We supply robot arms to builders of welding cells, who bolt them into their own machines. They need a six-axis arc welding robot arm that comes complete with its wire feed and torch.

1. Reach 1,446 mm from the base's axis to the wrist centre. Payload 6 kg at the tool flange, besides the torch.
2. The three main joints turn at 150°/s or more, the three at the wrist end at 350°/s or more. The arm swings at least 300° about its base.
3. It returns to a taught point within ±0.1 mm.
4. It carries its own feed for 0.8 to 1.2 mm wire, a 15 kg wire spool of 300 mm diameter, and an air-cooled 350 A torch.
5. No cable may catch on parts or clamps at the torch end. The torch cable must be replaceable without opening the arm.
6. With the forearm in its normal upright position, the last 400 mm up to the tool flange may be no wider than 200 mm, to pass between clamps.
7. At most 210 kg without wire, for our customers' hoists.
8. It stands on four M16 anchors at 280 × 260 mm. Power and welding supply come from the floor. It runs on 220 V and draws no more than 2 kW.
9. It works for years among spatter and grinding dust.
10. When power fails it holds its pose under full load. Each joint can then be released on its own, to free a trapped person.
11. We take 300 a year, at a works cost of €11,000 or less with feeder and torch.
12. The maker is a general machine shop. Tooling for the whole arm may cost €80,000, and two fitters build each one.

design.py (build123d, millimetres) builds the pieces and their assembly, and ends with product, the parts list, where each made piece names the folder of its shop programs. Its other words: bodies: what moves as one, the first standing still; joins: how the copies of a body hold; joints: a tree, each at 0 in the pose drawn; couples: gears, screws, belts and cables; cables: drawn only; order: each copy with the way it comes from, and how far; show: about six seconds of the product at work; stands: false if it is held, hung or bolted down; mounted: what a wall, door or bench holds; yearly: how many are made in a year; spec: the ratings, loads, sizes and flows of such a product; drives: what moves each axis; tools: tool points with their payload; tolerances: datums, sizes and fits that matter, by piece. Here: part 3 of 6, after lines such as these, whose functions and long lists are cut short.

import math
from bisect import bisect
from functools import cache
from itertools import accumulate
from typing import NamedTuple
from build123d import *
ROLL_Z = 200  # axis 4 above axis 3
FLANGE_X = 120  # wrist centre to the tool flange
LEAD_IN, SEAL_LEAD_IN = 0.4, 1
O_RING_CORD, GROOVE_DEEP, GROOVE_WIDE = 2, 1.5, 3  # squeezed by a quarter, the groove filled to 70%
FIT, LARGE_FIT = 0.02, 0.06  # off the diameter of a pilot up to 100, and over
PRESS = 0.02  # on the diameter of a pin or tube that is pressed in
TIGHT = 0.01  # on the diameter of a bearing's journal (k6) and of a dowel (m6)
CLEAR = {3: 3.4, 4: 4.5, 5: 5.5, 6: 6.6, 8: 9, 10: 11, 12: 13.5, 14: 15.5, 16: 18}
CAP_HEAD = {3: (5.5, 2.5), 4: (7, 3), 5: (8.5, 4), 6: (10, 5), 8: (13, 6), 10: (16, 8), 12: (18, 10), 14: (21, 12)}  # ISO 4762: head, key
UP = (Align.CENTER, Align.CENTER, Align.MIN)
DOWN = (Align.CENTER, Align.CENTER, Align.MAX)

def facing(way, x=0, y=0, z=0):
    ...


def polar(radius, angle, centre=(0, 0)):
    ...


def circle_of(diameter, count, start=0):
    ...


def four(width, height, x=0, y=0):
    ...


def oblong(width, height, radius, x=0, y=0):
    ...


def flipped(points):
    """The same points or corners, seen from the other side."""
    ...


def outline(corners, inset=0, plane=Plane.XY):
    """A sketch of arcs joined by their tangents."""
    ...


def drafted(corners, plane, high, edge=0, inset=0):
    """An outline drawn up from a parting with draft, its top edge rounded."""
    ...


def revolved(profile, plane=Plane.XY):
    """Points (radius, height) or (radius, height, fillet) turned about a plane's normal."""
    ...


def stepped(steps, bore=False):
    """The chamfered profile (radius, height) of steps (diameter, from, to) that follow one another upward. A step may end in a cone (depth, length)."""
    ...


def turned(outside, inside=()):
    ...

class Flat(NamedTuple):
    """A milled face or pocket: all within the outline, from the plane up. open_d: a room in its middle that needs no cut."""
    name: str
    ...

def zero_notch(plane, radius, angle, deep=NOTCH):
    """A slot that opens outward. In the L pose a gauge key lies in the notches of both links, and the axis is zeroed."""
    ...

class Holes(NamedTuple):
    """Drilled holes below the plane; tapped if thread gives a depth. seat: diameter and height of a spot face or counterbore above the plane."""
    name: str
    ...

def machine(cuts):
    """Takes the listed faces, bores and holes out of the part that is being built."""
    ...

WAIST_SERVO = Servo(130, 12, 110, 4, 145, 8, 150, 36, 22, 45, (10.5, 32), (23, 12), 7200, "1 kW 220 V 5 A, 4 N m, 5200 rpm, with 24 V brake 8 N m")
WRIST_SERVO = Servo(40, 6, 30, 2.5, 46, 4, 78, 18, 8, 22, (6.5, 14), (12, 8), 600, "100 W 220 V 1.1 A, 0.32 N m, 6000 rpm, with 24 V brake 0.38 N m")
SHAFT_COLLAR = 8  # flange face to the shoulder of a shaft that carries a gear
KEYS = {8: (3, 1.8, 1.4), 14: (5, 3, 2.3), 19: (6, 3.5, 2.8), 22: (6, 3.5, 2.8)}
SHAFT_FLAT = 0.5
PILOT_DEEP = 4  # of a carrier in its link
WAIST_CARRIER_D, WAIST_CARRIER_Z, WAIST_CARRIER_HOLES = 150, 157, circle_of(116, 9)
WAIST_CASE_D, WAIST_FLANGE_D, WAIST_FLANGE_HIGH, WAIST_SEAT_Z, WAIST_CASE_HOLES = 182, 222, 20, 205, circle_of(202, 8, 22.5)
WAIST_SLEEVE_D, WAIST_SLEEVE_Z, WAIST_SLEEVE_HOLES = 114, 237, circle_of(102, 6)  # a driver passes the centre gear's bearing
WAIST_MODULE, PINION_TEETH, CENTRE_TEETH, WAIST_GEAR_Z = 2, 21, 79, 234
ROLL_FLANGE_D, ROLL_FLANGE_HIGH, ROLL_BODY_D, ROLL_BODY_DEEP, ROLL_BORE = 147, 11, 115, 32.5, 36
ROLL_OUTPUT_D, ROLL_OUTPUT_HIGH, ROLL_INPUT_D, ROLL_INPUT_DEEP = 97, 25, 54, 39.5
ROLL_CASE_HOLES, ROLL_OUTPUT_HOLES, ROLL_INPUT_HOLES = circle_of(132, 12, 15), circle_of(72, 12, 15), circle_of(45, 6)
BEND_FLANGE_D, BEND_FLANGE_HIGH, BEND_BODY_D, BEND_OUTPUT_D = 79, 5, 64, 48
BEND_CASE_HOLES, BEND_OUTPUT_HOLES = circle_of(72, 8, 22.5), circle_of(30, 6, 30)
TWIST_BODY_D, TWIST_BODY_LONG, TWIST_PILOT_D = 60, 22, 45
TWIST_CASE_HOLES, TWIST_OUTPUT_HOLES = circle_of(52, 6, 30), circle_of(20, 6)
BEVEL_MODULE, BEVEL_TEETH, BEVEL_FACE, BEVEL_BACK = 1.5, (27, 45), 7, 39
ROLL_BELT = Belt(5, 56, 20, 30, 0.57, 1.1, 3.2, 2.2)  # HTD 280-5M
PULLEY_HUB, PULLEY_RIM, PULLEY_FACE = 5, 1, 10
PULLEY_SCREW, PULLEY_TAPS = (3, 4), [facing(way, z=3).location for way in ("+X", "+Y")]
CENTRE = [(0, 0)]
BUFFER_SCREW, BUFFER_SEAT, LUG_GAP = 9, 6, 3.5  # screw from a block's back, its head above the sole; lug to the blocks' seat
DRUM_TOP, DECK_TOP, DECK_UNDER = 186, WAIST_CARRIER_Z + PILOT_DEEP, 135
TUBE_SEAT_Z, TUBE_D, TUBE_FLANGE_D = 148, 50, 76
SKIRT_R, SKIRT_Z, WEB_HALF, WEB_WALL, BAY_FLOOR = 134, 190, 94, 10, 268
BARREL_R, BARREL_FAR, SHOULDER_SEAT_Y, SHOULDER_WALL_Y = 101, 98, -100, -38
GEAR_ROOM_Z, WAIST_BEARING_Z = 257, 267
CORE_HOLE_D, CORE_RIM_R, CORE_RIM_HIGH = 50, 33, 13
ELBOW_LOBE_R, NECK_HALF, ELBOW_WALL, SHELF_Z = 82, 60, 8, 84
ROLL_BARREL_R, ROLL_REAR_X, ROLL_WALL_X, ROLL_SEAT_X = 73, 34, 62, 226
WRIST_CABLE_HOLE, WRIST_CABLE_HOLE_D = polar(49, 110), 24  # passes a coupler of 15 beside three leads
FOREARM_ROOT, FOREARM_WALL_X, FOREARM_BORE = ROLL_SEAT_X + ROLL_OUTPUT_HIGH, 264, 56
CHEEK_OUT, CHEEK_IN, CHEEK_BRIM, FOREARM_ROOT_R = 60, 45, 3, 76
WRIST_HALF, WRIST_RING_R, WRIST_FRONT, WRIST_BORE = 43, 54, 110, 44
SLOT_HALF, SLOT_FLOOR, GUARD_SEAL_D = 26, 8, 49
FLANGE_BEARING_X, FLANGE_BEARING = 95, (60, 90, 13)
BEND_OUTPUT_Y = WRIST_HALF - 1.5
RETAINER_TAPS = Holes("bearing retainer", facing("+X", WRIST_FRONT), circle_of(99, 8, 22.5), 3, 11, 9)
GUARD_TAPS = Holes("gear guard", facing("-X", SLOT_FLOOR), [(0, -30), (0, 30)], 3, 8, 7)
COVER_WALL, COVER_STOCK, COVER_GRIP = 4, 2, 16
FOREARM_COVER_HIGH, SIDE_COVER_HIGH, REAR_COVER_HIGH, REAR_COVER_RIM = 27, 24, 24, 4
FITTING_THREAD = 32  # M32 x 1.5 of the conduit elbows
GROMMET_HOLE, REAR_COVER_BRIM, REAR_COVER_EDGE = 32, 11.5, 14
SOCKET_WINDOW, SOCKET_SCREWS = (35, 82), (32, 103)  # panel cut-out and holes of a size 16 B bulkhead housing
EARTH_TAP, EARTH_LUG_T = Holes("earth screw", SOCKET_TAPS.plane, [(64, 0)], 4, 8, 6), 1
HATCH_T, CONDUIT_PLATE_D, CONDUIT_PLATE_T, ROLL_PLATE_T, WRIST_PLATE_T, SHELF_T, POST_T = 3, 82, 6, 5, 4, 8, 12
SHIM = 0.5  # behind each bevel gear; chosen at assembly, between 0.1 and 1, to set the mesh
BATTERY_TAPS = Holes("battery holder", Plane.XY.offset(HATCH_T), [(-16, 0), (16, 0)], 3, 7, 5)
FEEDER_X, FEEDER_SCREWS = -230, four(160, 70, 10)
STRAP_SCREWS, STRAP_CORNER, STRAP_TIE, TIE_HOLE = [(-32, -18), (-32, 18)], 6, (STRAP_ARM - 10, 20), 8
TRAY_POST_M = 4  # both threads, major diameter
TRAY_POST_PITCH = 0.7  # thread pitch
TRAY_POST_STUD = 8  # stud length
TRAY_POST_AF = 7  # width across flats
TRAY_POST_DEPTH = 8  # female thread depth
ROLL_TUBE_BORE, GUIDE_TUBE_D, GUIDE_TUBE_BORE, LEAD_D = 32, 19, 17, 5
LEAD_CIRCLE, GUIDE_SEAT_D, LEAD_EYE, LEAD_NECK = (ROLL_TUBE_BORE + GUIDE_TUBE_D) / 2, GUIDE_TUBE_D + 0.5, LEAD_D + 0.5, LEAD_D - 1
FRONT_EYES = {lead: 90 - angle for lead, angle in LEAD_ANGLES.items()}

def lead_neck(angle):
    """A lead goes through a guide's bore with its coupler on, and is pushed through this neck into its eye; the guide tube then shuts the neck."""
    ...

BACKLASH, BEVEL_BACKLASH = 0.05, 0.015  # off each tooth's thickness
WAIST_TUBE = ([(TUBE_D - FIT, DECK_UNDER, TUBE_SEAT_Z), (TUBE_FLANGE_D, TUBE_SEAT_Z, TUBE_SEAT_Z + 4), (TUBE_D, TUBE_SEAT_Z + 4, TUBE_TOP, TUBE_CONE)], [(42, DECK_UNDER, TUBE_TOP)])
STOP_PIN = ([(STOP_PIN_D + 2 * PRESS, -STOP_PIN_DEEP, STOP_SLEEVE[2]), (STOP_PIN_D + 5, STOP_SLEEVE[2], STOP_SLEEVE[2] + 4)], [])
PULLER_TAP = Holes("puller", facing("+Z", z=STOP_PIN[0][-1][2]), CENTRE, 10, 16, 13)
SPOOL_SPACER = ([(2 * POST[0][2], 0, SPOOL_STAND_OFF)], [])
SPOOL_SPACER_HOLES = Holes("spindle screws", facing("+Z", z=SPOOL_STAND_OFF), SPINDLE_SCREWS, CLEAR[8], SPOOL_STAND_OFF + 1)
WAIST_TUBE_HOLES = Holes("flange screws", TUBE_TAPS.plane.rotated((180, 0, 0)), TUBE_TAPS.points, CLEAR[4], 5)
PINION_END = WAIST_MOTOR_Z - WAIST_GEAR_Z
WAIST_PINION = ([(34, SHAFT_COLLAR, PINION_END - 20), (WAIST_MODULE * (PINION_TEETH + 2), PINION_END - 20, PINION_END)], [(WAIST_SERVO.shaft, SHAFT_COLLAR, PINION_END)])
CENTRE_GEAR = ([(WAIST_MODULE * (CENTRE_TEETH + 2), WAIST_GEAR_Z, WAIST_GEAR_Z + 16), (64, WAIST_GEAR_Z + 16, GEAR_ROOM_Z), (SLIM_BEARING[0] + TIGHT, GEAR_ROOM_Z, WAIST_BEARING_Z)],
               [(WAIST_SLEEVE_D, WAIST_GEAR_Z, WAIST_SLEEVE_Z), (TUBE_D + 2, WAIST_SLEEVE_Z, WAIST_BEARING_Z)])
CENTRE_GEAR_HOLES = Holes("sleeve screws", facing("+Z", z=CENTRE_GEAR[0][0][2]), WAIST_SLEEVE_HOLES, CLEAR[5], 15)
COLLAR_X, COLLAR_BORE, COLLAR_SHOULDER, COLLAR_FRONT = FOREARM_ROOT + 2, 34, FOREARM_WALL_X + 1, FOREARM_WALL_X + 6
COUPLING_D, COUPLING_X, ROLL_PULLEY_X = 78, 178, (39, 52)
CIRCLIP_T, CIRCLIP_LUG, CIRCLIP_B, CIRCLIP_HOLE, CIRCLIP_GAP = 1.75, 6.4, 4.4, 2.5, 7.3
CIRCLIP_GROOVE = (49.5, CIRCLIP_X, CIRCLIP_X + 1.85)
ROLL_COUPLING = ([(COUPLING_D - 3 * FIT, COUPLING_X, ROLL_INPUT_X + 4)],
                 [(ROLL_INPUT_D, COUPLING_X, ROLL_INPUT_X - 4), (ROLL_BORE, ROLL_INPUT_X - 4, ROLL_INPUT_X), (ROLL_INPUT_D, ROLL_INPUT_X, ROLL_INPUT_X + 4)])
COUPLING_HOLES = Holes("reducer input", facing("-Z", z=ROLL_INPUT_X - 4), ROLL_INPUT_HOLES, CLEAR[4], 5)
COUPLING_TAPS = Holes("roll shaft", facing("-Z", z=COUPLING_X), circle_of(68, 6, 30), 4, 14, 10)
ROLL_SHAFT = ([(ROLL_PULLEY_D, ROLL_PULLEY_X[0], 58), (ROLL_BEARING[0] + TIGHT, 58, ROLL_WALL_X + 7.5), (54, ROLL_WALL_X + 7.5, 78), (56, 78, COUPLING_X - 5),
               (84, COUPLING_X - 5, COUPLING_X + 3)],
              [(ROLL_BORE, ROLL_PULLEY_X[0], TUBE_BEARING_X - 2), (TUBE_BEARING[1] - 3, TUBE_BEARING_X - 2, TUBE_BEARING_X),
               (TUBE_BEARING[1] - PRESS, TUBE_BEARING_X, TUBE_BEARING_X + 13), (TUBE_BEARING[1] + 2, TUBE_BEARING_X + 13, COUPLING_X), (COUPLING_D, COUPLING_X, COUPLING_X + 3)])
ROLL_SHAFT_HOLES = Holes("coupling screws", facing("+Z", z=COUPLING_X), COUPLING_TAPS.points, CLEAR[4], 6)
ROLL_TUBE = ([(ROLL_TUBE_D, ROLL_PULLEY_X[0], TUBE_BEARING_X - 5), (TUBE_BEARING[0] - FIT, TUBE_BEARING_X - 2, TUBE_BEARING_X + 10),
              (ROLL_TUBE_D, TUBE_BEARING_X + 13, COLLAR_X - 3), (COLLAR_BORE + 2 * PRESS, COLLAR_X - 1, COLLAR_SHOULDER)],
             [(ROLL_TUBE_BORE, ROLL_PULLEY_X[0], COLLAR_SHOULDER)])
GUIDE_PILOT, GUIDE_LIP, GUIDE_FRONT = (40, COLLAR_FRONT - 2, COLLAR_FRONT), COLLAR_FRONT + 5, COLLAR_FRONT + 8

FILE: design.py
TUBE_COLLAR = ([(FOREARM_BORE + 3 * PRESS, COLLAR_X, FOREARM_WALL_X), (FOREARM_BORE + 5, FOREARM_WALL_X, COLLAR_FRONT)],
               [(COLLAR_BORE, COLLAR_X, COLLAR_SHOULDER), (ROLL_TUBE_BORE - 0.5, COLLAR_SHOULDER, GUIDE_PILOT[1]), GUIDE_PILOT])
COLLAR_TAPS = Holes("lead guide", facing("+Z", z=COLLAR_FRONT), circle_of(48, 2), 3, 12, 10)
FRONT_GUIDE = ([(GUIDE_PILOT[0] - 0.1, *GUIDE_PILOT[1:]), (FOREARM_BORE, COLLAR_FRONT, GUIDE_FRONT)],
               [(GUIDE_SEAT_D, GUIDE_PILOT[1], GUIDE_LIP), (GUIDE_TUBE_BORE, GUIDE_LIP, GUIDE_FRONT, (0.8, 1.5))])
FRONT_GUIDE_HOLES = Holes("screws", facing("+Z", z=GUIDE_FRONT), COLLAR_TAPS.points, CLEAR[3], 9)
FRONT_GUIDE_CUTS = [*[Flat("neck", facing("+Z", z=GUIDE_PILOT[1] - 0.5), lead_neck(angle), 10.5) for angle in FRONT_EYES.values()],
                    Holes("leads", FRONT_GUIDE_HOLES.plane, [polar(LEAD_CIRCLE / 2, angle) for angle in FRONT_EYES.values()], LEAD_EYE, 10.5), FRONT_GUIDE_HOLES]
GUIDE_TUBE_X = (ROLL_REAR_X - REAR_COVER_HIGH + COVER_WALL + 2.5, GUIDE_LIP - 0.5)  # shut in between the rear cover's grommet and the front guide's lip
BEARING_FRONT, GEAR_SEAT_D, GEAR_SEAT_X, GEAR_SCREW_X = FLANGE_BEARING_X + FLANGE_BEARING[2], 56, 26, 34
GEAR_KEY_SUNK = 3  # the bevel wheel's key, DIN 6885 A
GEAR_B = 5  # width
GEAR_H = 5  # height
GEAR_L = 12  # length over the round ends
GEAR_CHAMFER = 0.3  # chamfer of the long edges
TOOL_FLANGE_D, LOCK_NUT_HIGH, LOCK_NUT_PITCH = 70, 11, 2
HOLLOW_FLANGE = ([(GEAR_SEAT_D - FIT, GEAR_SEAT_X + SHIM, 83), (60, 83, 92), (57, 92, 96), (60, 96, BEARING_FRONT), (TOOL_FLANGE_D, BEARING_FRONT, FLANGE_X)],
                 [(WRIST_BORE, GEAR_SEAT_X + SHIM, FLANGE_X)])
GEAR_KEYWAY = Flat("keyway", facing("+X", GEAR_SEAT_D / 2 - GEAR_KEY_SUNK, 0, GEAR_SCREW_X), [(0, way * (GEAR_L - GEAR_B) / 2, GEAR_B / 2) for way in (-1, 1)], GEAR_KEY_SUNK)
GEAR_FLAT = Flat("set screw flat", facing("+Y", 0, GEAR_SEAT_D / 2 - SHAFT_FLAT, GEAR_SCREW_X), oblong(24, 8, 3.5), 1)
TOOL_TAPS = Holes("tool screws", facing("+Z", z=FLANGE_X), circle_of(61, 6), 4, 9.5, 8)  # the hollow wrist's own pattern
TOOL_DOWEL = Holes("dowel", TOOL_TAPS.plane, [polar(30.5, 90)], 4, 7, reamed=True)
FLANGE_CUTS = [TOOL_TAPS, TOOL_DOWEL, zero_notch(TOOL_TAPS.plane, 31, 270, 2.5), GEAR_KEYWAY, GEAR_FLAT]
RETAINER = ([(FLANGE_BEARING[1] - FIT, BEARING_FRONT, WRIST_FRONT + 0.3), (2 * WRIST_RING_R - 1, WRIST_FRONT + 0.3, 117)], [(78, BEARING_FRONT, 115), (72, 115, 117)])
RETAINER_HOLES = Holes("screws", facing("+Z", z=113.5), RETAINER_TAPS.points, CLEAR[3], 4, seat=(6, 4))
RETAINER_CUTS = [RETAINER_HOLES, zero_notch(facing("+Z", z=RETAINER[0][-1][2]), 44, 270, 2.5)]
ADAPTER_FLANGE, ADAPTER_FRONT, SENSOR_D, SENSOR_SEAT, SENSOR_BORE = FLANGE_X + 6, FLANGE_X + 40, 38, FLANGE_X + 37, 19
TORCH_ADAPTER = ([(WRIST_BORE - FIT, FLANGE_X - 3, FLANGE_X), (TOOL_FLANGE_D, FLANGE_X, ADAPTER_FLANGE), (48, ADAPTER_FLANGE, ADAPTER_FRONT)],
                 [(SENSOR_D - 1, FLANGE_X - 3, SENSOR_SEAT - 8), (SENSOR_BORE, SENSOR_SEAT - 8, SENSOR_SEAT), (SENSOR_D, SENSOR_SEAT, ADAPTER_FRONT)])
ADAPTER_HOLES = Holes("tool screws", facing("+Z", z=ADAPTER_FLANGE), TOOL_TAPS.points, CLEAR[4], 7)
SENSOR_HOLES = Holes("sensor screws", facing("+Z", z=SENSOR_SEAT), circle_of(28, 4, 45), CLEAR[4], 9)
SENSOR_DOWEL = Holes("sensor dowel", SENSOR_HOLES.plane, [polar(14, 90)], 4, 10, reamed=True)
ADAPTER_CUTS = [ADAPTER_HOLES, SENSOR_HOLES, SENSOR_DOWEL, Holes("dowel", facing("-Z", z=FLANGE_X), flipped(TOOL_DOWEL.points), 4 + FIT, 8, reamed=True)]


def involute(radius, module, steps=2, backlash=BACKLASH):
    """(radius, half the tooth's angle) from root to tip."""
    base, pressure = radius * math.cos(math.radians(20)), math.radians(20)
    low, tip = max(base, radius - 1.25 * module), radius + module
    half = (math.pi * module / 2 - backlash) / (2 * radius) + math.tan(pressure) - pressure
    radii = [low + (tip - low) * k / steps for k in range(steps + 1)]
    return [(r, math.degrees(half - math.tan(math.acos(base / r)) + math.acos(base / r))) for r in radii]


def gear_teeth(module, teeth, low, high):
    """Involute teeth of 20 degrees, one of them on +x."""
    root, flank = module * (teeth / 2 - 1.25), involute(module * teeth / 2, module)
    with BuildSketch(Plane.XY.offset(low)) as wheel:
        with BuildLine():
            for k in range(teeth):
                at, foot = 360 * k / teeth, flank[0][1]
                rising, falling = [polar(r, at - a) for r, a in flank], [polar(r, at + a) for r, a in flank]
                ThreePointArc(*rising)
                Line(rising[-1], falling[-1])
                ThreePointArc(*falling)
                floor = [polar(root, at + foot), polar(root, at + 360 / teeth - foot)]
                Polyline(floor if root >= flank[0][0] else [falling[0], *floor, polar(flank[0][0], at + 360 / teeth - foot)])
        make_face()
    extrude(wheel.sketch, high - low, dir=(0, 0, 1))


def bore_out(steps):
    add(revolved([(0, steps[0][1]), *stepped(steps, bore=True), (0, steps[-1][2])]), mode=Mode.SUBTRACT)


def keyway(shaft, low, high):
    side, _, deep = KEYS[shaft]
    with Locations((0, 0, low)):
        Box(shaft / 2 + deep, side, high - low, align=(Align.MIN, Align.CENTER, Align.MIN), mode=Mode.SUBTRACT)


def lathe_piece(steps, cuts=()):
    with BuildPart() as piece:
        add(turned(*steps))
        machine(cuts)
    return piece.part


def make_waist_cable_tube():
    return lathe_piece(WAIST_TUBE, [WAIST_TUBE_HOLES])


def make_waist_stop_pin():
    return lathe_piece(STOP_PIN, [PULLER_TAP])


def make_spool_spacer():
    return lathe_piece(SPOOL_SPACER, [SPOOL_SPACER_HOLES])


def pulley_grooves(belt, teeth, low, high):
    floor = belt.radius(teeth) - belt.land - belt.groove_deep
    with BuildSketch(Plane.XY.offset(low)) as grooves:
        with PolarLocations(floor + belt.groove, teeth):
            SlotOverall(2 * belt.groove, belt.groove)
    extrude(grooves.sketch, high - low, mode=Mode.SUBTRACT)


def make_roll_shaft():
    with BuildPart() as shaft:
        add(turned(*ROLL_SHAFT))
        sunk(CENTRE, *CIRCLIP_GROOVE)
        pulley_grooves(ROLL_BELT, ROLL_BELT.driven_teeth, *ROLL_PULLEY_X)
        machine([ROLL_SHAFT_HOLES])
    return shaft.part


def make_roll_coupling():
    return lathe_piece(ROLL_COUPLING, [COUPLING_HOLES, COUPLING_TAPS])


def make_roll_cable_tube():
    return lathe_piece(ROLL_TUBE)


def make_tube_collar():
    return lathe_piece(TUBE_COLLAR, [COLLAR_TAPS])


def make_front_lead_guide():
    return lathe_piece(FRONT_GUIDE, FRONT_GUIDE_CUTS)


def make_torch_cable_guide_tube():
    with BuildPart() as tube:
        with BuildSketch(Plane.XY.offset(GUIDE_TUBE_X[0])):
            Circle(GUIDE_TUBE_D / 2)
            Circle(GUIDE_TUBE_BORE / 2, mode=Mode.SUBTRACT)
        extrude(amount=GUIDE_TUBE_X[1] - GUIDE_TUBE_X[0])
    return tube.part


def make_hollow_flange():
    return lathe_piece(HOLLOW_FLANGE, FLANGE_CUTS)


def make_bearing_retainer():
    return lathe_piece(RETAINER, RETAINER_CUTS)


def make_torch_adapter():
    return lathe_piece(TORCH_ADAPTER, ADAPTER_CUTS)


# ---------------------------------------------------------------- gear guard: z from the floor of the wrist's slot to the rear
# It shuts the bevel gears' room: sides and floor are bedded in flange sealant, and the O-ring on its collar runs in the bevel wheel.
GUARD_WALL, GUARD_HALF, GUARD_HIGH, GUARD_COLLAR, GUARD_RING_Z, GUARD_RING, GUARD_BORE = 3, SLOT_HALF - 0.1, 35, 17.2, -14.2, 45, 40
GEAR_GUARD = ([(GUARD_SEAL_D - 0.3, -GUARD_COLLAR, 0), (74, 0, GUARD_HIGH)], [(GUARD_BORE, -GUARD_COLLAR, GUARD_HIGH)])
GUARD_GROOVE = (GUARD_SEAL_D - 1.7 * O_RING_CORD, GUARD_RING_Z - GROOVE_WIDE / 2, GUARD_RING_Z + GROOVE_WIDE / 2)  # a running ring is squeezed by 15%
GUARD_CUTS = [Flat("cable slot", facing("+Z", z=GUARD_WALL), oblong(2 * (GUARD_HALF - GUARD_WALL), 84, 7), GUARD_HIGH - GUARD_WALL),
              *[Flat("side", facing("+Z", way * (GUARD_HALF + 8), 0, -1), oblong(16, 72, 7), GUARD_HIGH + 1) for way in (-1, 1)],
              Holes("screws", facing("+Z", z=GUARD_WALL), GUARD_TAPS.points, CLEAR[3], GUARD_WALL + 0.5)]


def make_gear_guard():
    floor, low, high = GUARD_GROOVE
    with BuildPart() as guard:
        add(turned(*GEAR_GUARD))
        add(revolved([(floor / 2, low), (GUARD_HALF, low), (GUARD_HALF, high), (floor / 2, high)]), mode=Mode.SUBTRACT)
        machine(GUARD_CUTS)
    return guard.part


# ---------------------------------------------------------------- bought: fasteners, bearings, seals
RUNNING = 0.1  # between the parts of a bought unit, on diameter


def hexagon(across, low, high, mode=Mode.ADD):
    with BuildSketch(Plane.XY.offset(low)) as flats:
        RegularPolygon(across / 2, 6, major_radius=False)
    extrude(flats.sketch, high - low, mode=mode)


def sunk(points, d, low, high):
    with Locations([(*p, low) for p in points]):
        Cylinder(d / 2, high - low, align=UP, mode=Mode.SUBTRACT)


@cache
def make_cap_screw(d, length):
    head, key = CAP_HEAD[d]
    with BuildPart() as screw:
        add(revolved([(0, -length), (0.4 * d, -length), (d / 2, 0.1 * d - length), (d / 2, 0), (head / 2, 0), (head / 2, 0.9 * d), (head / 2 - 0.1 * d, d), (0, d)]))
        hexagon(key, 0.45 * d, d, Mode.SUBTRACT)
    return screw.part


@cache
def make_set_screw(d, length):
    with BuildPart() as screw:
        add(revolved([(0, -length), (0.35 * d, -length), (d / 2, 0.15 * d - length), (d / 2, 0), (0, 0)]))
        hexagon(d / 2, -0.6 * d, 0, Mode.SUBTRACT)
    return screw.part


def make_grease_plug():
    with BuildPart() as plug:
        add(turned([(10, -8, 0), (14, 0, 3)]))
        hexagon(5, -2, 3, Mode.SUBTRACT)
    return plug.part


def make_standoff(d, high, stud_long):
    with BuildPart() as post:
        hexagon(CAP_HEAD[d][0], 0, high)
        Cylinder(d / 2, stud_long, align=DOWN)
        sunk(CENTRE, d, high - 8, high)
    return post.part


def make_dowel(d=4, length=10, over=0):
    return lathe_piece(([(d + over, 0, length)],))


def make_gear_key():
    with BuildPart() as key:
        with BuildSketch():
            SlotOverall(GEAR_L, GEAR_B)
        extrude(amount=GEAR_H)
        chamfer(key.faces().sort_by(Axis.Z)[0].edges() + key.faces().sort_by(Axis.Z)[-1].edges(), GEAR_CHAMFER)
    return key.part


def make_post_standoff(high):
    up, down = (Align.CENTER, Align.CENTER, Align.MIN), (Align.CENTER, Align.CENTER, Align.MAX)
    with BuildPart() as standoff:
        Cylinder(0.59 * TRAY_POST_AF, high, align=up)
        chamfer(standoff.edges().filter_by(GeomType.CIRCLE), 0.08 * TRAY_POST_AF)  # turned ends, which cut the hexagon's corners
        with BuildSketch():
            RegularPolygon(TRAY_POST_AF / 2, 6, major_radius=False, rotation=30)
        extrude(amount=high, mode=Mode.INTERSECT)
        with Locations((0, 0, high)):
            Cylinder(TRAY_POST_M / 2, TRAY_POST_DEPTH, align=down, mode=Mode.SUBTRACT)  # female thread, at its major diameter
        Cylinder(TRAY_POST_M / 2 - 0.65 * TRAY_POST_PITCH, 1.5 * TRAY_POST_PITCH, align=down)  # undercut
        with Locations((0, 0, -1.5 * TRAY_POST_PITCH)):
            Cylinder(TRAY_POST_M / 2, TRAY_POST_STUD - 1.5 * TRAY_POST_PITCH, align=down)  # stud
        chamfer(standoff.edges().group_by(Axis.Z)[0], 0.6 * TRAY_POST_PITCH)
    return standoff.part


@cache
def make_washer(bore, outside, thickness):
    with BuildPart() as washer:
        Cylinder(outside / 2, thickness, align=UP)
        Hole(bore / 2)
    return washer.part


def make_circlip():
    outer = CIRCLIP_GROOVE[0] / 2
    reach, across = outer - CIRCLIP_LUG + CIRCLIP_HOLE, CIRCLIP_GAP / 2 + CIRCLIP_HOLE  # a plier hole from the middle of the ring, and of the gap
    turn = math.asin(across / reach)
    with BuildPart() as ring:
        with BuildSketch() as flat:
            Circle(outer + CIRCLIP_B)
            with Locations((0, -0.2 * CIRCLIP_B)):
                Circle(outer - 0.8 * CIRCLIP_B, mode=Mode.SUBTRACT)  # off centre: the ring thins towards its lugs
            with Locations(Rot(0, 0, math.degrees(turn)) * Pos(-CIRCLIP_GAP / 4, -outer)):
                Rectangle(2 * CIRCLIP_HOLE + CIRCLIP_GAP / 2, 2 * CIRCLIP_LUG)
            mirror(about=Plane.YZ)
            Circle(outer, mode=Mode.INTERSECT)
            Rectangle(CIRCLIP_GAP, 2 * outer, align=(Align.CENTER, Align.MAX), mode=Mode.SUBTRACT)
            fillet(flat.vertices(), 0.2 * CIRCLIP_B)
            with Locations([(side * across, -reach * math.cos(turn)) for side in (-1, 1)]):
                Circle(CIRCLIP_HOLE / 2, mode=Mode.SUBTRACT)
        extrude(amount=CIRCLIP_T)
    return ring.part


def make_bearing_lock_nut():
    with BuildPart() as nut:
        add(turned([(80, 0, LOCK_NUT_HIGH - 2), (72, LOCK_NUT_HIGH - 2, LOCK_NUT_HIGH)], [(FLANGE_BEARING[0], 0, LOCK_NUT_HIGH)]))
        with PolarLocations(40, 4):
            Box(6, 7, 3 * LOCK_NUT_HIGH, mode=Mode.SUBTRACT)
    return nut.part


def make_buffer(stop):
    screw = [(0, BUFFER_SCREW - stop.long / 2)]
    with BuildPart() as block:
        extrude(outline(oblong(stop.wide, stop.long, 5)), stop.high)
        sunk(screw, CLEAR[6], 0, BUFFER_SEAT)
        sunk(screw, 11, BUFFER_SEAT, stop.high)
    return block.part

def make_end_bush(hole, rim):  # keeps the cables off a bore's edge
    bore, seat = hole / 2 - 1, hole / 2 + 2 * PRESS
    with BuildPart() as bush:
        add(revolved([(bore, -3, rim / 2), (bore + rim, -3, rim / 4), (bore + rim, 0), (seat, 0), (seat, 9), (seat - LEAD_IN, 10), (bore, 10)]))
    return bush.part


def make_core_hole_plug():
    with BuildPart() as plug:
        add(turned([(CORE_HOLE_D + 0.4, -10, 0), (CORE_HOLE_D + 6, 0, 2)]))
        sunk(CENTRE, CORE_HOLE_D - 3, -10, 0)
    return plug.part


def make_bearing_ring(bore, outside, width, outer):
    """One ring of a slim bearing; its balls or rollers are drawn as a ridge on the inner ring."""
    track, ridge = (bore + outside) / 4, (outside - bore) / 12
    seat, lip, way = (outside / 2, track + ridge, -1) if outer else (bore / 2, track - ridge, 1)
    crest = track + 1.6 * ridge + (RUNNING / 2 if outer else 0)
    side = 0.25 * width + (RUNNING / 2 if outer else 0)
    with BuildPart() as ring:
        add(revolved([(seat, 0.3), (seat + 0.3 * way, 0), (lip, 0), (lip, width / 2 - side), (crest, width / 2 - side), (crest, width / 2 + side),
                      (lip, width / 2 + side), (lip, width), (seat + 0.3 * way, width), (seat, width - 0.3)]))
    return ring.part


CROSSED_ROLLER_BEARING_D, CROSSED_ROLLER_BEARING_OD, CROSSED_ROLLER_BEARING_B = FLANGE_BEARING
CROSSED_ROLLER_BEARING_PITCH = 74.2  # rollers' circle
CROSSED_ROLLER_BEARING_ROLLER = 4.9  # roller diameter, about
CROSSED_ROLLER_BEARING_SEAM = 90  # diameter at which the split shows


def make_crossed_roller_bearing_outer_ring():
    p, h, c = CROSSED_ROLLER_BEARING_PITCH / 2, CROSSED_ROLLER_BEARING_ROLLER * 0.707, CROSSED_ROLLER_BEARING_B / 2
    with BuildPart() as ring:
        with BuildSketch(Plane.XZ):
            with BuildLine():  # the V is the rollers' track
                Polyline((p + 0.25, 0), (CROSSED_ROLLER_BEARING_OD / 2, 0), (CROSSED_ROLLER_BEARING_OD / 2, CROSSED_ROLLER_BEARING_B), (p + 0.25, CROSSED_ROLLER_BEARING_B), (p + 0.25, c + h), (p + 0.25 + h, c), (p + 0.25, c - h), close=True)
            make_face()
        revolve(axis=Axis.Z)
        chamfer(ring.edges().filter_by(GeomType.CIRCLE).group_by(SortBy.RADIUS)[-1], CROSSED_ROLLER_BEARING_B * 0.05)
        with BuildSketch(Plane.XZ):  # the seam, if this is the split ring
            with Locations((CROSSED_ROLLER_BEARING_SEAM / 2, c)):
                Rectangle(0.8, CROSSED_ROLLER_BEARING_B * 0.04)
        revolve(axis=Axis.Z, mode=Mode.SUBTRACT)
    return ring.part


def make_crossed_roller_bearing_inner_ring():
    p, h, c = CROSSED_ROLLER_BEARING_PITCH / 2, CROSSED_ROLLER_BEARING_ROLLER * 0.707, CROSSED_ROLLER_BEARING_B / 2
    with BuildPart() as ring:
        with BuildSketch(Plane.XZ):
            with BuildLine():  # the row of crossed rollers is drawn as one ridge on this ring
                Polyline((CROSSED_ROLLER_BEARING_D / 2, 0), (p - 0.25, 0), (p - 0.25, c - h), (p, c - h), (p + h, c), (p, c + h), (p - 0.25, c + h), (p - 0.25, CROSSED_ROLLER_BEARING_B), (CROSSED_ROLLER_BEARING_D / 2, CROSSED_ROLLER_BEARING_B), close=True)
            make_face()
        revolve(axis=Axis.Z)
        chamfer(ring.edges().filter_by(GeomType.CIRCLE).group_by(SortBy.RADIUS)[0], CROSSED_ROLLER_BEARING_B * 0.05)
        with BuildSketch(Plane.XZ):  # the seam, if this is the split ring
            with Locations((CROSSED_ROLLER_BEARING_SEAM / 2, c)):
                Rectangle(0.8, CROSSED_ROLLER_BEARING_B * 0.04)
        revolve(axis=Axis.Z, mode=Mode.SUBTRACT)
    return ring.part


def make_lip_seal(shaft, outside, width):
    r, room = shaft / 2, (outside + 0.2 - shaft) / 2
    shape = [(0.92, 0), (1, 0.1), (1, 0.9), (0.92, 1), (0.72, 1), (0.72, 0.3), (0.38, 0.3), (0.4, 0.92), (0.22, 0.92), (0, 0.76), (0, 0.66), (0.2, 0.28), (0.2, 0)]
    with BuildPart() as seal:
        add(revolved([(r + a * room, b * width) for a, b in shape]))
    return seal.part


O_RING_AT = 7  # from a reducer's seat to the groove in its pilot


def make_o_ring(bore):  # round as it is sold; the groove squeezes it
    with BuildPart() as ring:
        Torus((bore + O_RING_CORD) / 2, O_RING_CORD / 2)
    return ring.part


def o_ring_groove(pilot, z):
    floor, half = pilot / 2 - GROOVE_DEEP, GROOVE_WIDE / 2
    add(revolved([(floor, z - half), (floor + 2, z - half), (floor + 2, z + half), (floor, z + half)]), mode=Mode.SUBTRACT)


# ---------------------------------------------------------------- bought: servo motors, the flange on z = 0 and the shaft along +z
SOCKET_PROUD, SOCKET_THREAD, PLUG_THREAD, PLUG_PITCH, END_SCREW = 2, 7, 5, 1, 6


def geared(motor):
    return motor.shaft > 17


def sockets(motor):
    """Power and encoder socket, side by side or, on the smallest motor, one behind the other; the x of each points at the flange."""
    pitch, ahead = motor.plugs[0] + 7, motor.plugs[0] / 2 + 8
    spots = [(0, 10 + k * pitch) for k in (0, 1)] if motor == WRIST_SERVO else [(side * pitch / 2, ahead) for side in (-1, 1)]
    return [Location(Plane((motor.flange / 2 + SOCKET_PROUD, y, z - motor.body), (0, 0, 1), (1, 0, 0))) for y, z in spots]


def rotor_steps(motor, play=0):
    """Rear journal, brake disc, magnets and front journal."""
    journal, gap = motor.shaft + 3 + play, 5 * play
    brake, magnets = (8 - motor.body - gap, 12 - motor.body + gap), (-0.65 * motor.body - gap, -12 + gap)
    return [(journal, 2 - motor.body - play, brake[0]), (0.6 * motor.flange + 2 * gap, *brake), (journal, brake[1], magnets[0]),
            (0.52 * motor.flange + 2 * gap, *magnets), (journal, magnets[1], SHAFT_COLLAR if geared(motor) else motor.pilot_high + 1)]


def make_motor(motor):
    side = motor.flange
    with BuildPart() as case:
        extrude(outline(oblong(side, side, 0.12 * side)), -motor.flange_high)
        with BuildSketch() as stator:
            RectangleRounded(side, side, 0.15 * side)
            with PolarLocations(motor.circle / 2 + motor.screw, 4, 45):  # flutes for the screw heads
                Circle(2.1 * motor.screw, mode=Mode.SUBTRACT)
        extrude(amount=-motor.body)
        with BuildSketch(Plane.XY.offset(-0.68 * motor.body)):  # seam of the brake housing
            Rectangle(side + 2, side + 2)
            RectangleRounded(side - 1.6, side - 1.6, 0.15 * side, mode=Mode.SUBTRACT)
        extrude(amount=1, mode=Mode.SUBTRACT)
        add(turned([(motor.pilot - (LARGE_FIT if motor.pilot > 100 else FIT), -1, motor.pilot_high)]))
        sunk(motor.holes, CLEAR[motor.screw], -motor.flange_high, 0)
        add(turned(rotor_steps(motor, RUNNING)), mode=Mode.SUBTRACT)
        for socket, d in zip(sockets(motor), motor.plugs):
            with Locations(socket):
                Cylinder(d / 2 + 2, SOCKET_PROUD + 1, align=DOWN)
                Cylinder(d / 2, SOCKET_THREAD, align=DOWN, mode=Mode.SUBTRACT)
    return case.part


def make_encoder(motor):
    with BuildPart() as cap:
        add(revolved([(0, -motor.body), (0, -motor.body - motor.encoder), (0.3 * motor.flange + 4, -motor.body - motor.encoder, 4), (0.3 * motor.flange + 6, -motor.body)]))
    return cap.part


def make_key(motor):
    (side, deep, _), (start, long) = KEYS[motor.shaft], motor.key
    with BuildPart() as key:
        with BuildSketch(Plane.YZ.offset(motor.shaft / 2 - deep)):
            with Locations((0, start + long / 2)):
                SlotOverall(long, side, rotation=90)
        extrude(amount=side)
    return key.part


def make_rotor(motor):
    steps = rotor_steps(motor)
    with BuildPart() as rotor:
        add(turned([*steps, (motor.shaft - FIT, steps[-1][2], motor.shaft_long)]))
        add(make_key(motor), mode=Mode.SUBTRACT)
        if geared(motor):
            sunk(CENTRE, END_SCREW, motor.shaft_long - 18, motor.shaft_long)
    return rotor.part


def plug_outlet(d):
    return Pos(1.4 * d, 0, d)


def make_motor_plug(d):
    with BuildPart() as plug:
        add(turned([(d, -PLUG_THREAD, 0), (d + 4, 0, 1.7 * d)]))
        with Locations(plug_outlet(d) * Rot(0, 90, 0)):
            Cylinder(d / 2 + 0.5, 1.4 * d, align=DOWN)
    return plug.part


# ---------------------------------------------------------------- bought: reducers; their lobes, pins and splines are not drawn
def make_cycloid_case(unit):  # pins, discs, crankshafts, main bearings and output seal come inside the unit
    top = unit.carrier_high - 2 * PILOT_DEEP
    with BuildPart() as case:
        add(turned([(unit.pilot - LARGE_FIT, -unit.pilot_long, 0), (unit.flange, 0, unit.flange_high), (unit.pilot, unit.flange_high, top)],
                   [(unit.carrier + RUNNING, -unit.pilot_long, 0), (unit.carrier - 10, 0, unit.flange_high), (unit.carrier + RUNNING, unit.flange_high, top)]))
        o_ring_groove(unit.pilot, -O_RING_AT)
        sunk(unit.holes, CLEAR[unit.screw], 0, unit.flange_high)
    return case.part


def make_cycloid_carrier(unit):
    low, top = 1 - unit.pilot_long, unit.carrier_high
    with BuildPart() as carrier:
        add(turned([(unit.carrier, low, -RUNNING), (unit.carrier - 11, -RUNNING, unit.flange_high + RUNNING), (unit.carrier - LARGE_FIT, unit.flange_high + RUNNING, top)],
                   [(unit.hub + 3, low, 2), (26, 2, top)]))
        cranks = [(way * unit.grease[0], way * unit.grease[1], unit.carrier / 8 + 1) for way in (-1, 1)]
        extrude(outline(cranks, plane=Plane.XY.offset(top)), -6, mode=Mode.SUBTRACT)  # room of the crankshafts' gears
        with BuildSketch(Plane.XY.offset(top)) as slot:  # radial, so that the pilot centres the arm and the dowel only drives it
            with Locations(unit.dowel_at):
                SlotCenterToCenter(1, unit.dowel[0] + TIGHT + FIT, math.degrees(math.atan2(*unit.dowel_at[::-1])))
        extrude(slot.sketch, -unit.dowel[1] / 2, mode=Mode.SUBTRACT)
        sunk(unit.carrier_holes, unit.carrier_screw, top - 1.8 * unit.carrier_screw, top)
    return carrier.part


def input_gear_end(unit):
    return unit.motor_gap + unit.carrier_high - 14


def make_input_gear(unit, motor):
    end, hub = input_gear_end(unit), motor.shaft_long + 8
    with BuildPart() as gear:
        gear_teeth(1.5, 14, end - 12, end)
        add(turned([(unit.hub, SHAFT_COLLAR, hub), (17, hub, end - 6)]))
        sunk(CENTRE, motor.shaft, SHAFT_COLLAR, motor.shaft_long + 2)
        sunk(CENTRE, CLEAR[END_SCREW], 0, end)
        keyway(motor.shaft, SHAFT_COLLAR, motor.shaft_long)
    return gear.part


# Pinion and centre gear run at up to 11 m/s; they come ground and matched from the reducer's maker, as the input gears of axes 2 and 3 do.
def make_waist_pinion():
    with BuildPart() as pinion:
        gear_teeth(WAIST_MODULE, PINION_TEETH, *WAIST_PINION[0][-1][1:])
        add(turned([(WAIST_PINION[0][0][0], SHAFT_COLLAR, PINION_END - 1)]))
        bore_out(WAIST_PINION[1])
        keyway(WAIST_SERVO.shaft, SHAFT_COLLAR, PINION_END)
    return pinion.part


def make_waist_centre_gear():
    with BuildPart() as gear:
        rim, shoulder, journal = CENTRE_GEAR[0]
        gear_teeth(WAIST_MODULE, CENTRE_TEETH, *rim[1:])
        add(turned([(shoulder[0], WAIST_SLEEVE_Z, GEAR_ROOM_Z), journal]))
        bore_out(CENTRE_GEAR[1])
        machine([CENTRE_GEAR_HOLES])
    return gear.part


def make_waist_case():
    low, under, top = DECK_TOP + 4, WAIST_SEAT_Z - WAIST_FLANGE_HIGH, WAIST_SEAT_Z + 21
    with BuildPart() as case:
        add(turned([(WAIST_CASE_D, low, under), (WAIST_FLANGE_D, under, WAIST_SEAT_Z), (WAIST_CASE_D - LARGE_FIT, WAIST_SEAT_Z, top)],
                   [(WAIST_CARRIER_D + RUNNING, low, under), (WAIST_CARRIER_D - 10, under, WAIST_SEAT_Z), (WAIST_CARRIER_D + RUNNING, WAIST_SEAT_Z, top)]))
        o_ring_groove(WAIST_CASE_D, WAIST_SEAT_Z + O_RING_AT)
        sunk(WAIST_CASE_HOLES, CLEAR[10], under, WAIST_SEAT_Z)
    return case.part


def make_waist_carrier():
    under, over, top = WAIST_SEAT_Z - WAIST_FLANGE_HIGH - RUNNING, WAIST_SEAT_Z + RUNNING, WAIST_SEAT_Z + 20
    with BuildPart() as carrier:
        add(turned([(WAIST_CARRIER_D - LARGE_FIT, WAIST_CARRIER_Z, under), (WAIST_CARRIER_D - 11, under, over), (WAIST_CARRIER_D, over, top)],
                   [(TUBE_D + 4, WAIST_CARRIER_Z, under), (78 + RUNNING, under, over), (68 + RUNNING, over, top)]))
        sunk(WAIST_CARRIER_HOLES, 10, WAIST_CARRIER_Z, WAIST_CARRIER_Z + 22)
        sunk(circle_of(68, 3), 10, WAIST_CARRIER_Z, under)  # the grease leaves by the crank bearings
    return carrier.part


def make_waist_sleeve():
    low = WAIST_SEAT_Z - WAIST_FLANGE_HIGH
    with BuildPart() as sleeve:
        add(turned([(78, low, WAIST_SEAT_Z), (68, WAIST_SEAT_Z, WAIST_SLEEVE_Z - 10), (WAIST_SLEEVE_D - FIT, WAIST_SLEEVE_Z - 10, WAIST_SLEEVE_Z)], [(TUBE_D + 4, low, WAIST_SLEEVE_Z)]))
        sunk(WAIST_SLEEVE_HOLES, 5, WAIST_SLEEVE_Z - 10, WAIST_SLEEVE_Z)
    return sleeve.part


def make_roll_housing():
    top = ROLL_OUTPUT_HIGH - 5
    with BuildPart() as case:
        add(turned([(ROLL_BODY_D - LARGE_FIT, -ROLL_BODY_DEEP, 0), (ROLL_FLANGE_D, 0, ROLL_FLANGE_HIGH), (ROLL_BODY_D, ROLL_FLANGE_HIGH, top)],
                   [(44 + RUNNING, -ROLL_BODY_DEEP, 2), (105 + RUNNING, 2, 12), (ROLL_OUTPUT_D + RUNNING, 12, top)]))
        sunk(ROLL_CASE_HOLES, CLEAR[5], 0, ROLL_FLANGE_HIGH)
    return case.part


def make_roll_output():
    with BuildPart() as disc:
        add(turned([(105, 2 + RUNNING, 12 - RUNNING), (ROLL_OUTPUT_D - FIT, 12 - RUNNING, ROLL_OUTPUT_HIGH)], [(44 + RUNNING, 2 + RUNNING, ROLL_OUTPUT_HIGH)]))
        sunk(ROLL_OUTPUT_HOLES, 5, ROLL_OUTPUT_HIGH - 9, ROLL_OUTPUT_HIGH)
    return disc.part


def make_roll_input():
    collar = -ROLL_BODY_DEEP - RUNNING
    with BuildPart() as shaft:
        add(turned([(ROLL_INPUT_D - FIT, -ROLL_INPUT_DEEP, collar), (44, collar, ROLL_OUTPUT_HIGH + 1)], [(ROLL_BORE, -ROLL_INPUT_DEEP, ROLL_OUTPUT_HIGH + 1)]))
        sunk(ROLL_INPUT_HOLES, 4, -ROLL_INPUT_DEEP, 7.5 - ROLL_INPUT_DEEP)
    return shaft.part


BEND_FACE, TWIST_FACE, TWIST_GRIP = BEND_OUTPUT_Y - CHEEK_OUT, BEVEL_BACK - WRIST_HALF, 20
PULLEY_Z = 5.5  # a wrist pulley's hub above its cheek


def make_bend_housing():
    low = BEND_FACE + 3
    with BuildPart() as case:
        add(turned([(BEND_BODY_D - FIT, low, 0), (BEND_FLANGE_D, 0, BEND_FLANGE_HIGH)],
                   [(BEND_OUTPUT_D + RUNNING, low, -13), (56 + RUNNING, -13, -7), (44, -7, -1), (10 + RUNNING, -1, BEND_FLANGE_HIGH)]))
        sunk(BEND_CASE_HOLES, CLEAR[3], 0, BEND_FLANGE_HIGH)
    return case.part


def make_bend_output():
    with BuildPart() as disc:
        add(turned([(BEND_OUTPUT_D - FIT, BEND_FACE, RUNNING - 13), (56, RUNNING - 13, -7 - RUNNING)]))
        sunk(BEND_OUTPUT_HOLES, 4, BEND_FACE, BEND_FACE + 9)
    return disc.part


def make_wave_generator(d, low, face, end):
    with BuildPart() as shaft:
        add(turned([(d, low + RUNNING, low + 6 - RUNNING), (10, low + 6 - RUNNING, face + 0.5), (WRIST_SERVO.shaft - FIT, face + 0.5, end)]))
        with Locations((0, 0, end - WRIST_SERVO.shaft_long)):
            add(make_key(WRIST_SERVO), mode=Mode.SUBTRACT)
    return shaft.part


def make_twist_housing():
    with BuildPart() as case:
        add(turned([(TWIST_PILOT_D - FIT, -2, 0), (TWIST_BODY_D, 0, TWIST_BODY_LONG)],
                   [(36 + RUNNING, -2, 2), (44 + RUNNING, 2, 8), (37, 8, 14), (10 + RUNNING, 14, TWIST_BODY_LONG)]))
        sunk(TWIST_CASE_HOLES, CLEAR[3], 0, TWIST_BODY_LONG)
        sunk(TWIST_CASE_HOLES, 6, TWIST_GRIP, TWIST_BODY_LONG)
    return case.part


def make_twist_output():
    with BuildPart() as disc:
        add(turned([(10 - FIT, TWIST_FACE - 4, TWIST_FACE), (36, TWIST_FACE, 2 + RUNNING), (44, 2 + RUNNING, 8 - RUNNING)]))
        sunk(TWIST_OUTPUT_HOLES, 3, TWIST_FACE, TWIST_FACE + 7)
    return disc.part


# ---------------------------------------------------------------- bought: bevel pair, pulleys and belts
PINION_SEAT = BEVEL_BACK - 6.5


def bevel_gear(teeth, mate, hub, back, first_gap):
    """A straight bevel gear with its apex at the origin."""
    cone, length = math.atan2(teeth, mate), BEVEL_MODULE * math.hypot(teeth, mate) / 2
    toe, virtual = 1 - BEVEL_FACE / length, length * math.tan(cone)

    def heel(height, size=1.0):  # radius and z of a point on the back cone, above the pitch cone
        return size * (length * math.sin(cone) + height * math.cos(cone)), size * (length * math.cos(cone) - height * math.sin(cone))

    flank = [polar(r, math.degrees(math.pi * BEVEL_MODULE / 2 / virtual) - a) for r, a in involute(virtual, BEVEL_MODULE, 3, BEVEL_BACKLASH)]
    flank[-1] = tuple(1.4 * tip - 0.4 * below for tip, below in zip(flank[-1], flank[-2]))
    ends = [[(heel(u - virtual, size)[0], size * v, heel(u - virtual, size)[1]) for u, v in flank + flipped(flank)] for size in (toe - 0.1, 1.1)]
    gap = Solid.make_loft([Wire.make_polygon(end) for end in ends], ruled=True)
    front, rear = heel(-1.8 * BEVEL_MODULE, toe), heel(-1.8 * BEVEL_MODULE)
    with BuildPart() as gear:
        add(revolved([(0, front[1]), front, heel(BEVEL_MODULE, toe), heel(BEVEL_MODULE), rear, (hub / 2, rear[1]), (hub / 2, back), (0, back)]))
        with PolarLocations(0, teeth, first_gap):
            add(gap, mode=Mode.SUBTRACT)
    return gear.part


def make_bevel_pinion():
    with BuildPart() as gear:
        add(bevel_gear(*BEVEL_TEETH, 34, BEVEL_BACK - SHIM, 0))
        sunk(CENTRE, 10, 0, BEVEL_BACK)
        sunk(TWIST_OUTPUT_HOLES, CLEAR[3], 0, BEVEL_BACK)
        sunk(TWIST_OUTPUT_HOLES, 6, 0, PINION_SEAT)
    return gear.part


def make_bevel_wheel():
    track, back = GUARD_SEAL_D / 2, 41
    with BuildPart() as gear:
        add(bevel_gear(*BEVEL_TEETH[::-1], GEAR_SEAT_D + 8, back, 180 / BEVEL_TEETH[1] + 180))
        add(turned([(GEAR_SEAT_D + 11, GEAR_SEAT_X, back)]))
        add(revolved([(0, 17), (track + 1, 17), (track, 20), (track, back), (0, back)]), mode=Mode.SUBTRACT)  # ground track of the O-ring, with its lead-in
        sunk(CENTRE, GEAR_SEAT_D, GEAR_SEAT_X, back)
        with Locations(GEAR_KEYWAY.plane):
            Box(GEAR_B, 2 * (GEAR_SCREW_X - GEAR_SEAT_X), GEAR_H + 0.3, align=UP, mode=Mode.SUBTRACT)
        with Locations(GEAR_FLAT.plane):
            Cylinder(2, 10, align=UP, mode=Mode.SUBTRACT)
    return gear.part


@cache
def make_pulley(belt, bore, rims=2):
    """The two rims of a motor's pulley guide the belt. A driven pulley has no outer rim, so the belt slides on from its end."""
    d, teeth = 2 * (belt.radius(belt.motor_teeth) - belt.land), (PULLEY_HUB + PULLEY_RIM, PULLEY_HUB + (3 - rims) * PULLEY_RIM + PULLEY_FACE)
    with BuildPart() as pulley:
        Cylinder(bore / 2 + 6, PULLEY_HUB, align=UP)
        with Locations((0, 0, teeth[0])):
            Cylinder(d / 2, teeth[1] - teeth[0], align=UP)
        pulley_grooves(belt, belt.motor_teeth, *teeth)
        with Locations([(0, 0, PULLEY_HUB), (0, 0, teeth[1])][:rims]):
            Cylinder(d / 2 + 2, PULLEY_RIM, align=UP)
        Hole(bore / 2)
        keyway(bore, 0, teeth[1] + PULLEY_RIM)
        with Locations(PULLEY_TAPS):
            Cylinder(PULLEY_SCREW[0] / 2, d, align=UP, mode=Mode.SUBTRACT)
    return pulley.part


def belt_point(belt, s, height):
    """The point s along the pitch line from the back of the motor pulley, which is at the origin, and height outside it."""
    small, large, loop = belt.radius(belt.motor_teeth), belt.radius(belt.driven_teeth), belt.teeth * belt.pitch
    lean = math.asin((large - small) / belt.span)
    wrap, run, side = small * (math.pi / 2 - lean), belt.span * math.cos(lean), 1 if s % loop <= loop / 2 else -1
    s = min(s % loop, -s % loop)
    if s <= wrap + run:
        x, y = polar(max(s - wrap, 0), math.degrees(lean), polar(small + height, 180 - math.degrees(min(s, wrap) / small)))
    else:
        x, y = polar(large + height, math.degrees((loop / 2 - s) / large), (belt.span, 0))
    return x, side * y


def make_belt(belt):
    root, tip, deep = 0.48 * belt.groove, 0.25 * belt.groove, 0.85 * belt.groove_deep
    with BuildPart() as loop:
        with BuildSketch():
            add(outline([(0, 0, belt.radius(belt.motor_teeth) + belt.back), (belt.span, 0, belt.radius(belt.driven_teeth) + belt.back)]))
            Polygon([belt_point(belt, -k * belt.pitch - u, -belt.land - v) for k in range(belt.teeth) for u, v in ((-root, 0), (-tip, deep), (tip, deep), (root, 0))],
                    align=None, mode=Mode.SUBTRACT)
        extrude(amount=belt.wide / 2, both=True)
    return loop.part


# ---------------------------------------------------------------- bought: connectors and harness fittings
SOCKET_FLANGE, SOCKET_HIGH, SOCKET_DEEP, HOOD_TOP, HOOD_GLANDS = 4, 26, 12, 86, [(0, -24), (0, 24)]
FITTING_BEND, FITTING_HIGH, FITTING_REACH = 22, 28, 40
SLEEVE_D, CLAMP_HIGH, GLAND_HIGH, HOLDER_BASE = 48, 34, 26, 3
LOOM_CLAMP_HIGH = WEB_HALF - WEB_WALL  # the motor cables twist between two clamps
COUPLER_LONG = 46


def make_harness_socket():
    with BuildPart() as housing:
        extrude(outline(oblong(43, 113, 5)), SOCKET_FLANGE)
        extrude(outline(oblong(43, 93, 6)), SOCKET_HIGH)
        extrude(outline(oblong(33, 78, 2)), -SOCKET_DEEP)
        sunk(four(*SOCKET_SCREWS), CLEAR[4], 0, SOCKET_FLANGE)
        with Locations([(*p, 12) for p in four(45, 50)]):  # locking levers
            Box(2, 14, 28, align=UP)
    return housing.part


def make_harness_plug():
    with BuildPart() as hood:
        add(drafted(oblong(42.6, 93, 8), Plane.XY.offset(SOCKET_HIGH), HOOD_TOP - SOCKET_HIGH, 4))
        sunk(HOOD_GLANDS, 25, HOOD_TOP - 12, HOOD_TOP)
    return hood.part


def make_cable_gland():  # its rubber insert, with two holes where two cables pass, is left out
    with BuildPart() as gland:
        add(revolved([(8.5, -9), (12.5, -9), (12.5, GLAND_HIGH, 3), (8.5, GLAND_HIGH)]))
        for low, high in ((0, 5), (9, 20)):
            hexagon(28, low, high)
        Hole(8.5)
    return gland.part


def make_conduit_elbow():
    with BuildPart() as elbow:
        add(turned([(FITTING_THREAD, -9, 1)]))
        hexagon(39, 0, FITTING_HIGH - FITTING_BEND)
        Hole(14)
        with BuildSketch(Plane.XY.offset(FITTING_HIGH - FITTING_BEND)):
            Circle(18)
            Circle(14, mode=Mode.SUBTRACT)
        revolve(axis=Axis((FITTING_BEND, 0, FITTING_HIGH - FITTING_BEND), (0, 1, 0)), revolution_arc=90)
        add(revolved([(14, FITTING_BEND), (19.5, FITTING_BEND), (19.5, FITTING_REACH, 1), (16.2, FITTING_REACH), (16.2, FITTING_BEND + 4), (14, FITTING_BEND + 4)], facing("+X", z=FITTING_HIGH)))
    return elbow.part


def make_cable_coupler(d):  # plug and socket, mated
    return lathe_piece(([(d, 0, 16), (d + 3, 16, COUPLER_LONG - 16), (d, COUPLER_LONG - 16, COUPLER_LONG)], [(LEAD_D, 0, COUPLER_LONG)]))


def make_earth_lug():
    with BuildPart() as lug:
        extrude(outline([(0, 0, 4), (0, 8, 2)]), EARTH_LUG_T)
        with Locations(facing("+Y", 0, 7, 2.6)):
            Cylinder(2.3, 7, align=UP)
        Hole(2.15)
    return lug.part


def make_harness_clamp(bore, high):
    with BuildPart() as clamp:
        Cylinder(4, 10, align=DOWN)
        hexagon(13, 0, high - bore / 2 - 0.5)
        with Locations(facing("+X", z=high)):
            Cylinder(bore / 2 + 2.5, 16)
            Cylinder(bore / 2, 16, mode=Mode.SUBTRACT)
    return clamp.part


def make_wrist_cable_grommet():
    return lathe_piece(([(WRIST_CABLE_HOLE_D + 0.4, -14, 0), (WRIST_CABLE_HOLE_D + 6, 0, 3)], [(12.6, -14, 3)]))


def make_hood_edge_trim():
    with BuildPart() as trim:
        add(revolved([(86.5, -10), (90, -10), (90.3, 0), (BARREL_R - 2, 0), (BARREL_R - 2, 12, 4), (86.5, 12, 4)]))
    return trim.part


def make_grommet():
    r = GROMMET_HOLE / 2
    with BuildPart() as grommet:
        add(revolved([(8, -COVER_WALL - 2), (r + 2, -COVER_WALL - 2), (r + 2, -COVER_WALL), (r, -COVER_WALL), (r, 0), (r + 4, 0), (r + 3, 3), (8, 5)]))
    return grommet.part


def make_battery_pack():
    with BuildPart() as pack:
        extrude(outline(oblong(55, 39, 6)), HOLDER_BASE)
        with Locations([facing("+X", 0, y, 9) for y in (-11.5, 11.5)]):
            Cylinder(7.25, 50)
        sunk(BATTERY_TAPS.points, CLEAR[3], 0, HOLDER_BASE)
    return pack.part


# ---------------------------------------------------------------- bought: wire feeder, standing on z = 0
FEEDER_LONG, FEEDER_WIDE, FEEDER_RAIL, FEEDER_TOP = 252, 100, 22, 258
WIRE_Z = ROLL_Z - SHELF_Z - SHELF_T
STRAP_AT = Pos(-204, 0, FEEDER_RAIL) * Rot(0, 0, 180)
FEEDER_SOCKETS = [facing("-X", -FEEDER_LONG / 2, 0, 205), facing("-X", -FEEDER_LONG / 2, 0, 155), facing("+X", FEEDER_LONG / 2, 0, 209),
                  facing("-X", -FEEDER_LONG / 2, 31, 200)]  # control, welding current, collision sensor, gas
FEEDER_SOCKET_LONG, TORCH_CONNECTOR_LONG = 42, 56
DOOR_HINGES = [facing("+X", x, 7 - FEEDER_WIDE / 2, FEEDER_TOP + 4) for x in (-62, 62)]
DRIVE_SCREWS = [facing("+Y", x, FEEDER_WIDE / 2, z).location for x, z in four(120, 80, 0, WIRE_Z)]
RAIL_BOLTS = [facing("-Y", x, 2 - FEEDER_WIDE / 2, FEEDER_RAIL / 2).location for x in (-143, -60, 80)]
RAIL_BOLT_DEEP = 13


def feeder_side(inset=0):
    return oblong(FEEDER_LONG - 2 * inset, FEEDER_TOP - FEEDER_RAIL - 2 * inset, 8 - inset, 0, (FEEDER_TOP + FEEDER_RAIL) / 2)


def make_feeder_case():
    with BuildPart() as case:
        extrude(outline(feeder_side(), plane=Plane.XZ), FEEDER_WIDE / 2, both=True)
        extrude(outline(feeder_side(2), plane=Plane.XZ.offset(2 - FEEDER_WIDE / 2)), FEEDER_WIDE, mode=Mode.SUBTRACT)
        extrude(outline(oblong(332, FEEDER_WIDE - 4, 6, -37)), FEEDER_RAIL)  # insulating rail
        with Locations(RAIL_BOLTS):
            Cylinder(4, RAIL_BOLT_DEEP, align=DOWN, mode=Mode.SUBTRACT)
        for way in (-1, 1):  # the end panels stand proud at the top
            extrude(outline(oblong(9, 12, 3, way * (FEEDER_LONG / 2 - 4), FEEDER_TOP), plane=Plane.XZ), FEEDER_WIDE / 2, both=True)
        with Locations(DOOR_HINGES):
            Cylinder(5, 40)
            Cylinder(5.2, 14.4, mode=Mode.SUBTRACT)
            Cylinder(2, 40)
        with Locations((0, -FEEDER_WIDE / 2, FEEDER_RAIL)):  # keeper of the latch
            Box(60, 2, 14, align=(Align.CENTER, Align.MIN, Align.MIN))
        with Locations(DRIVE_SCREWS):
            Cylinder(CLEAR[6] / 2, 6, mode=Mode.SUBTRACT)
        with Locations(facing("-X", -FEEDER_LONG / 2, 0, WIRE_Z)):  # wire inlet
            Cylinder(10, 40, align=UP)
        sunk(FEEDER_SCREWS, 8, 0, 16)
        sunk([tuple((STRAP_AT * Pos(*p)).position)[:2] for p in STRAP_SCREWS], 6, FEEDER_RAIL - 16, FEEDER_RAIL)
    return case.part
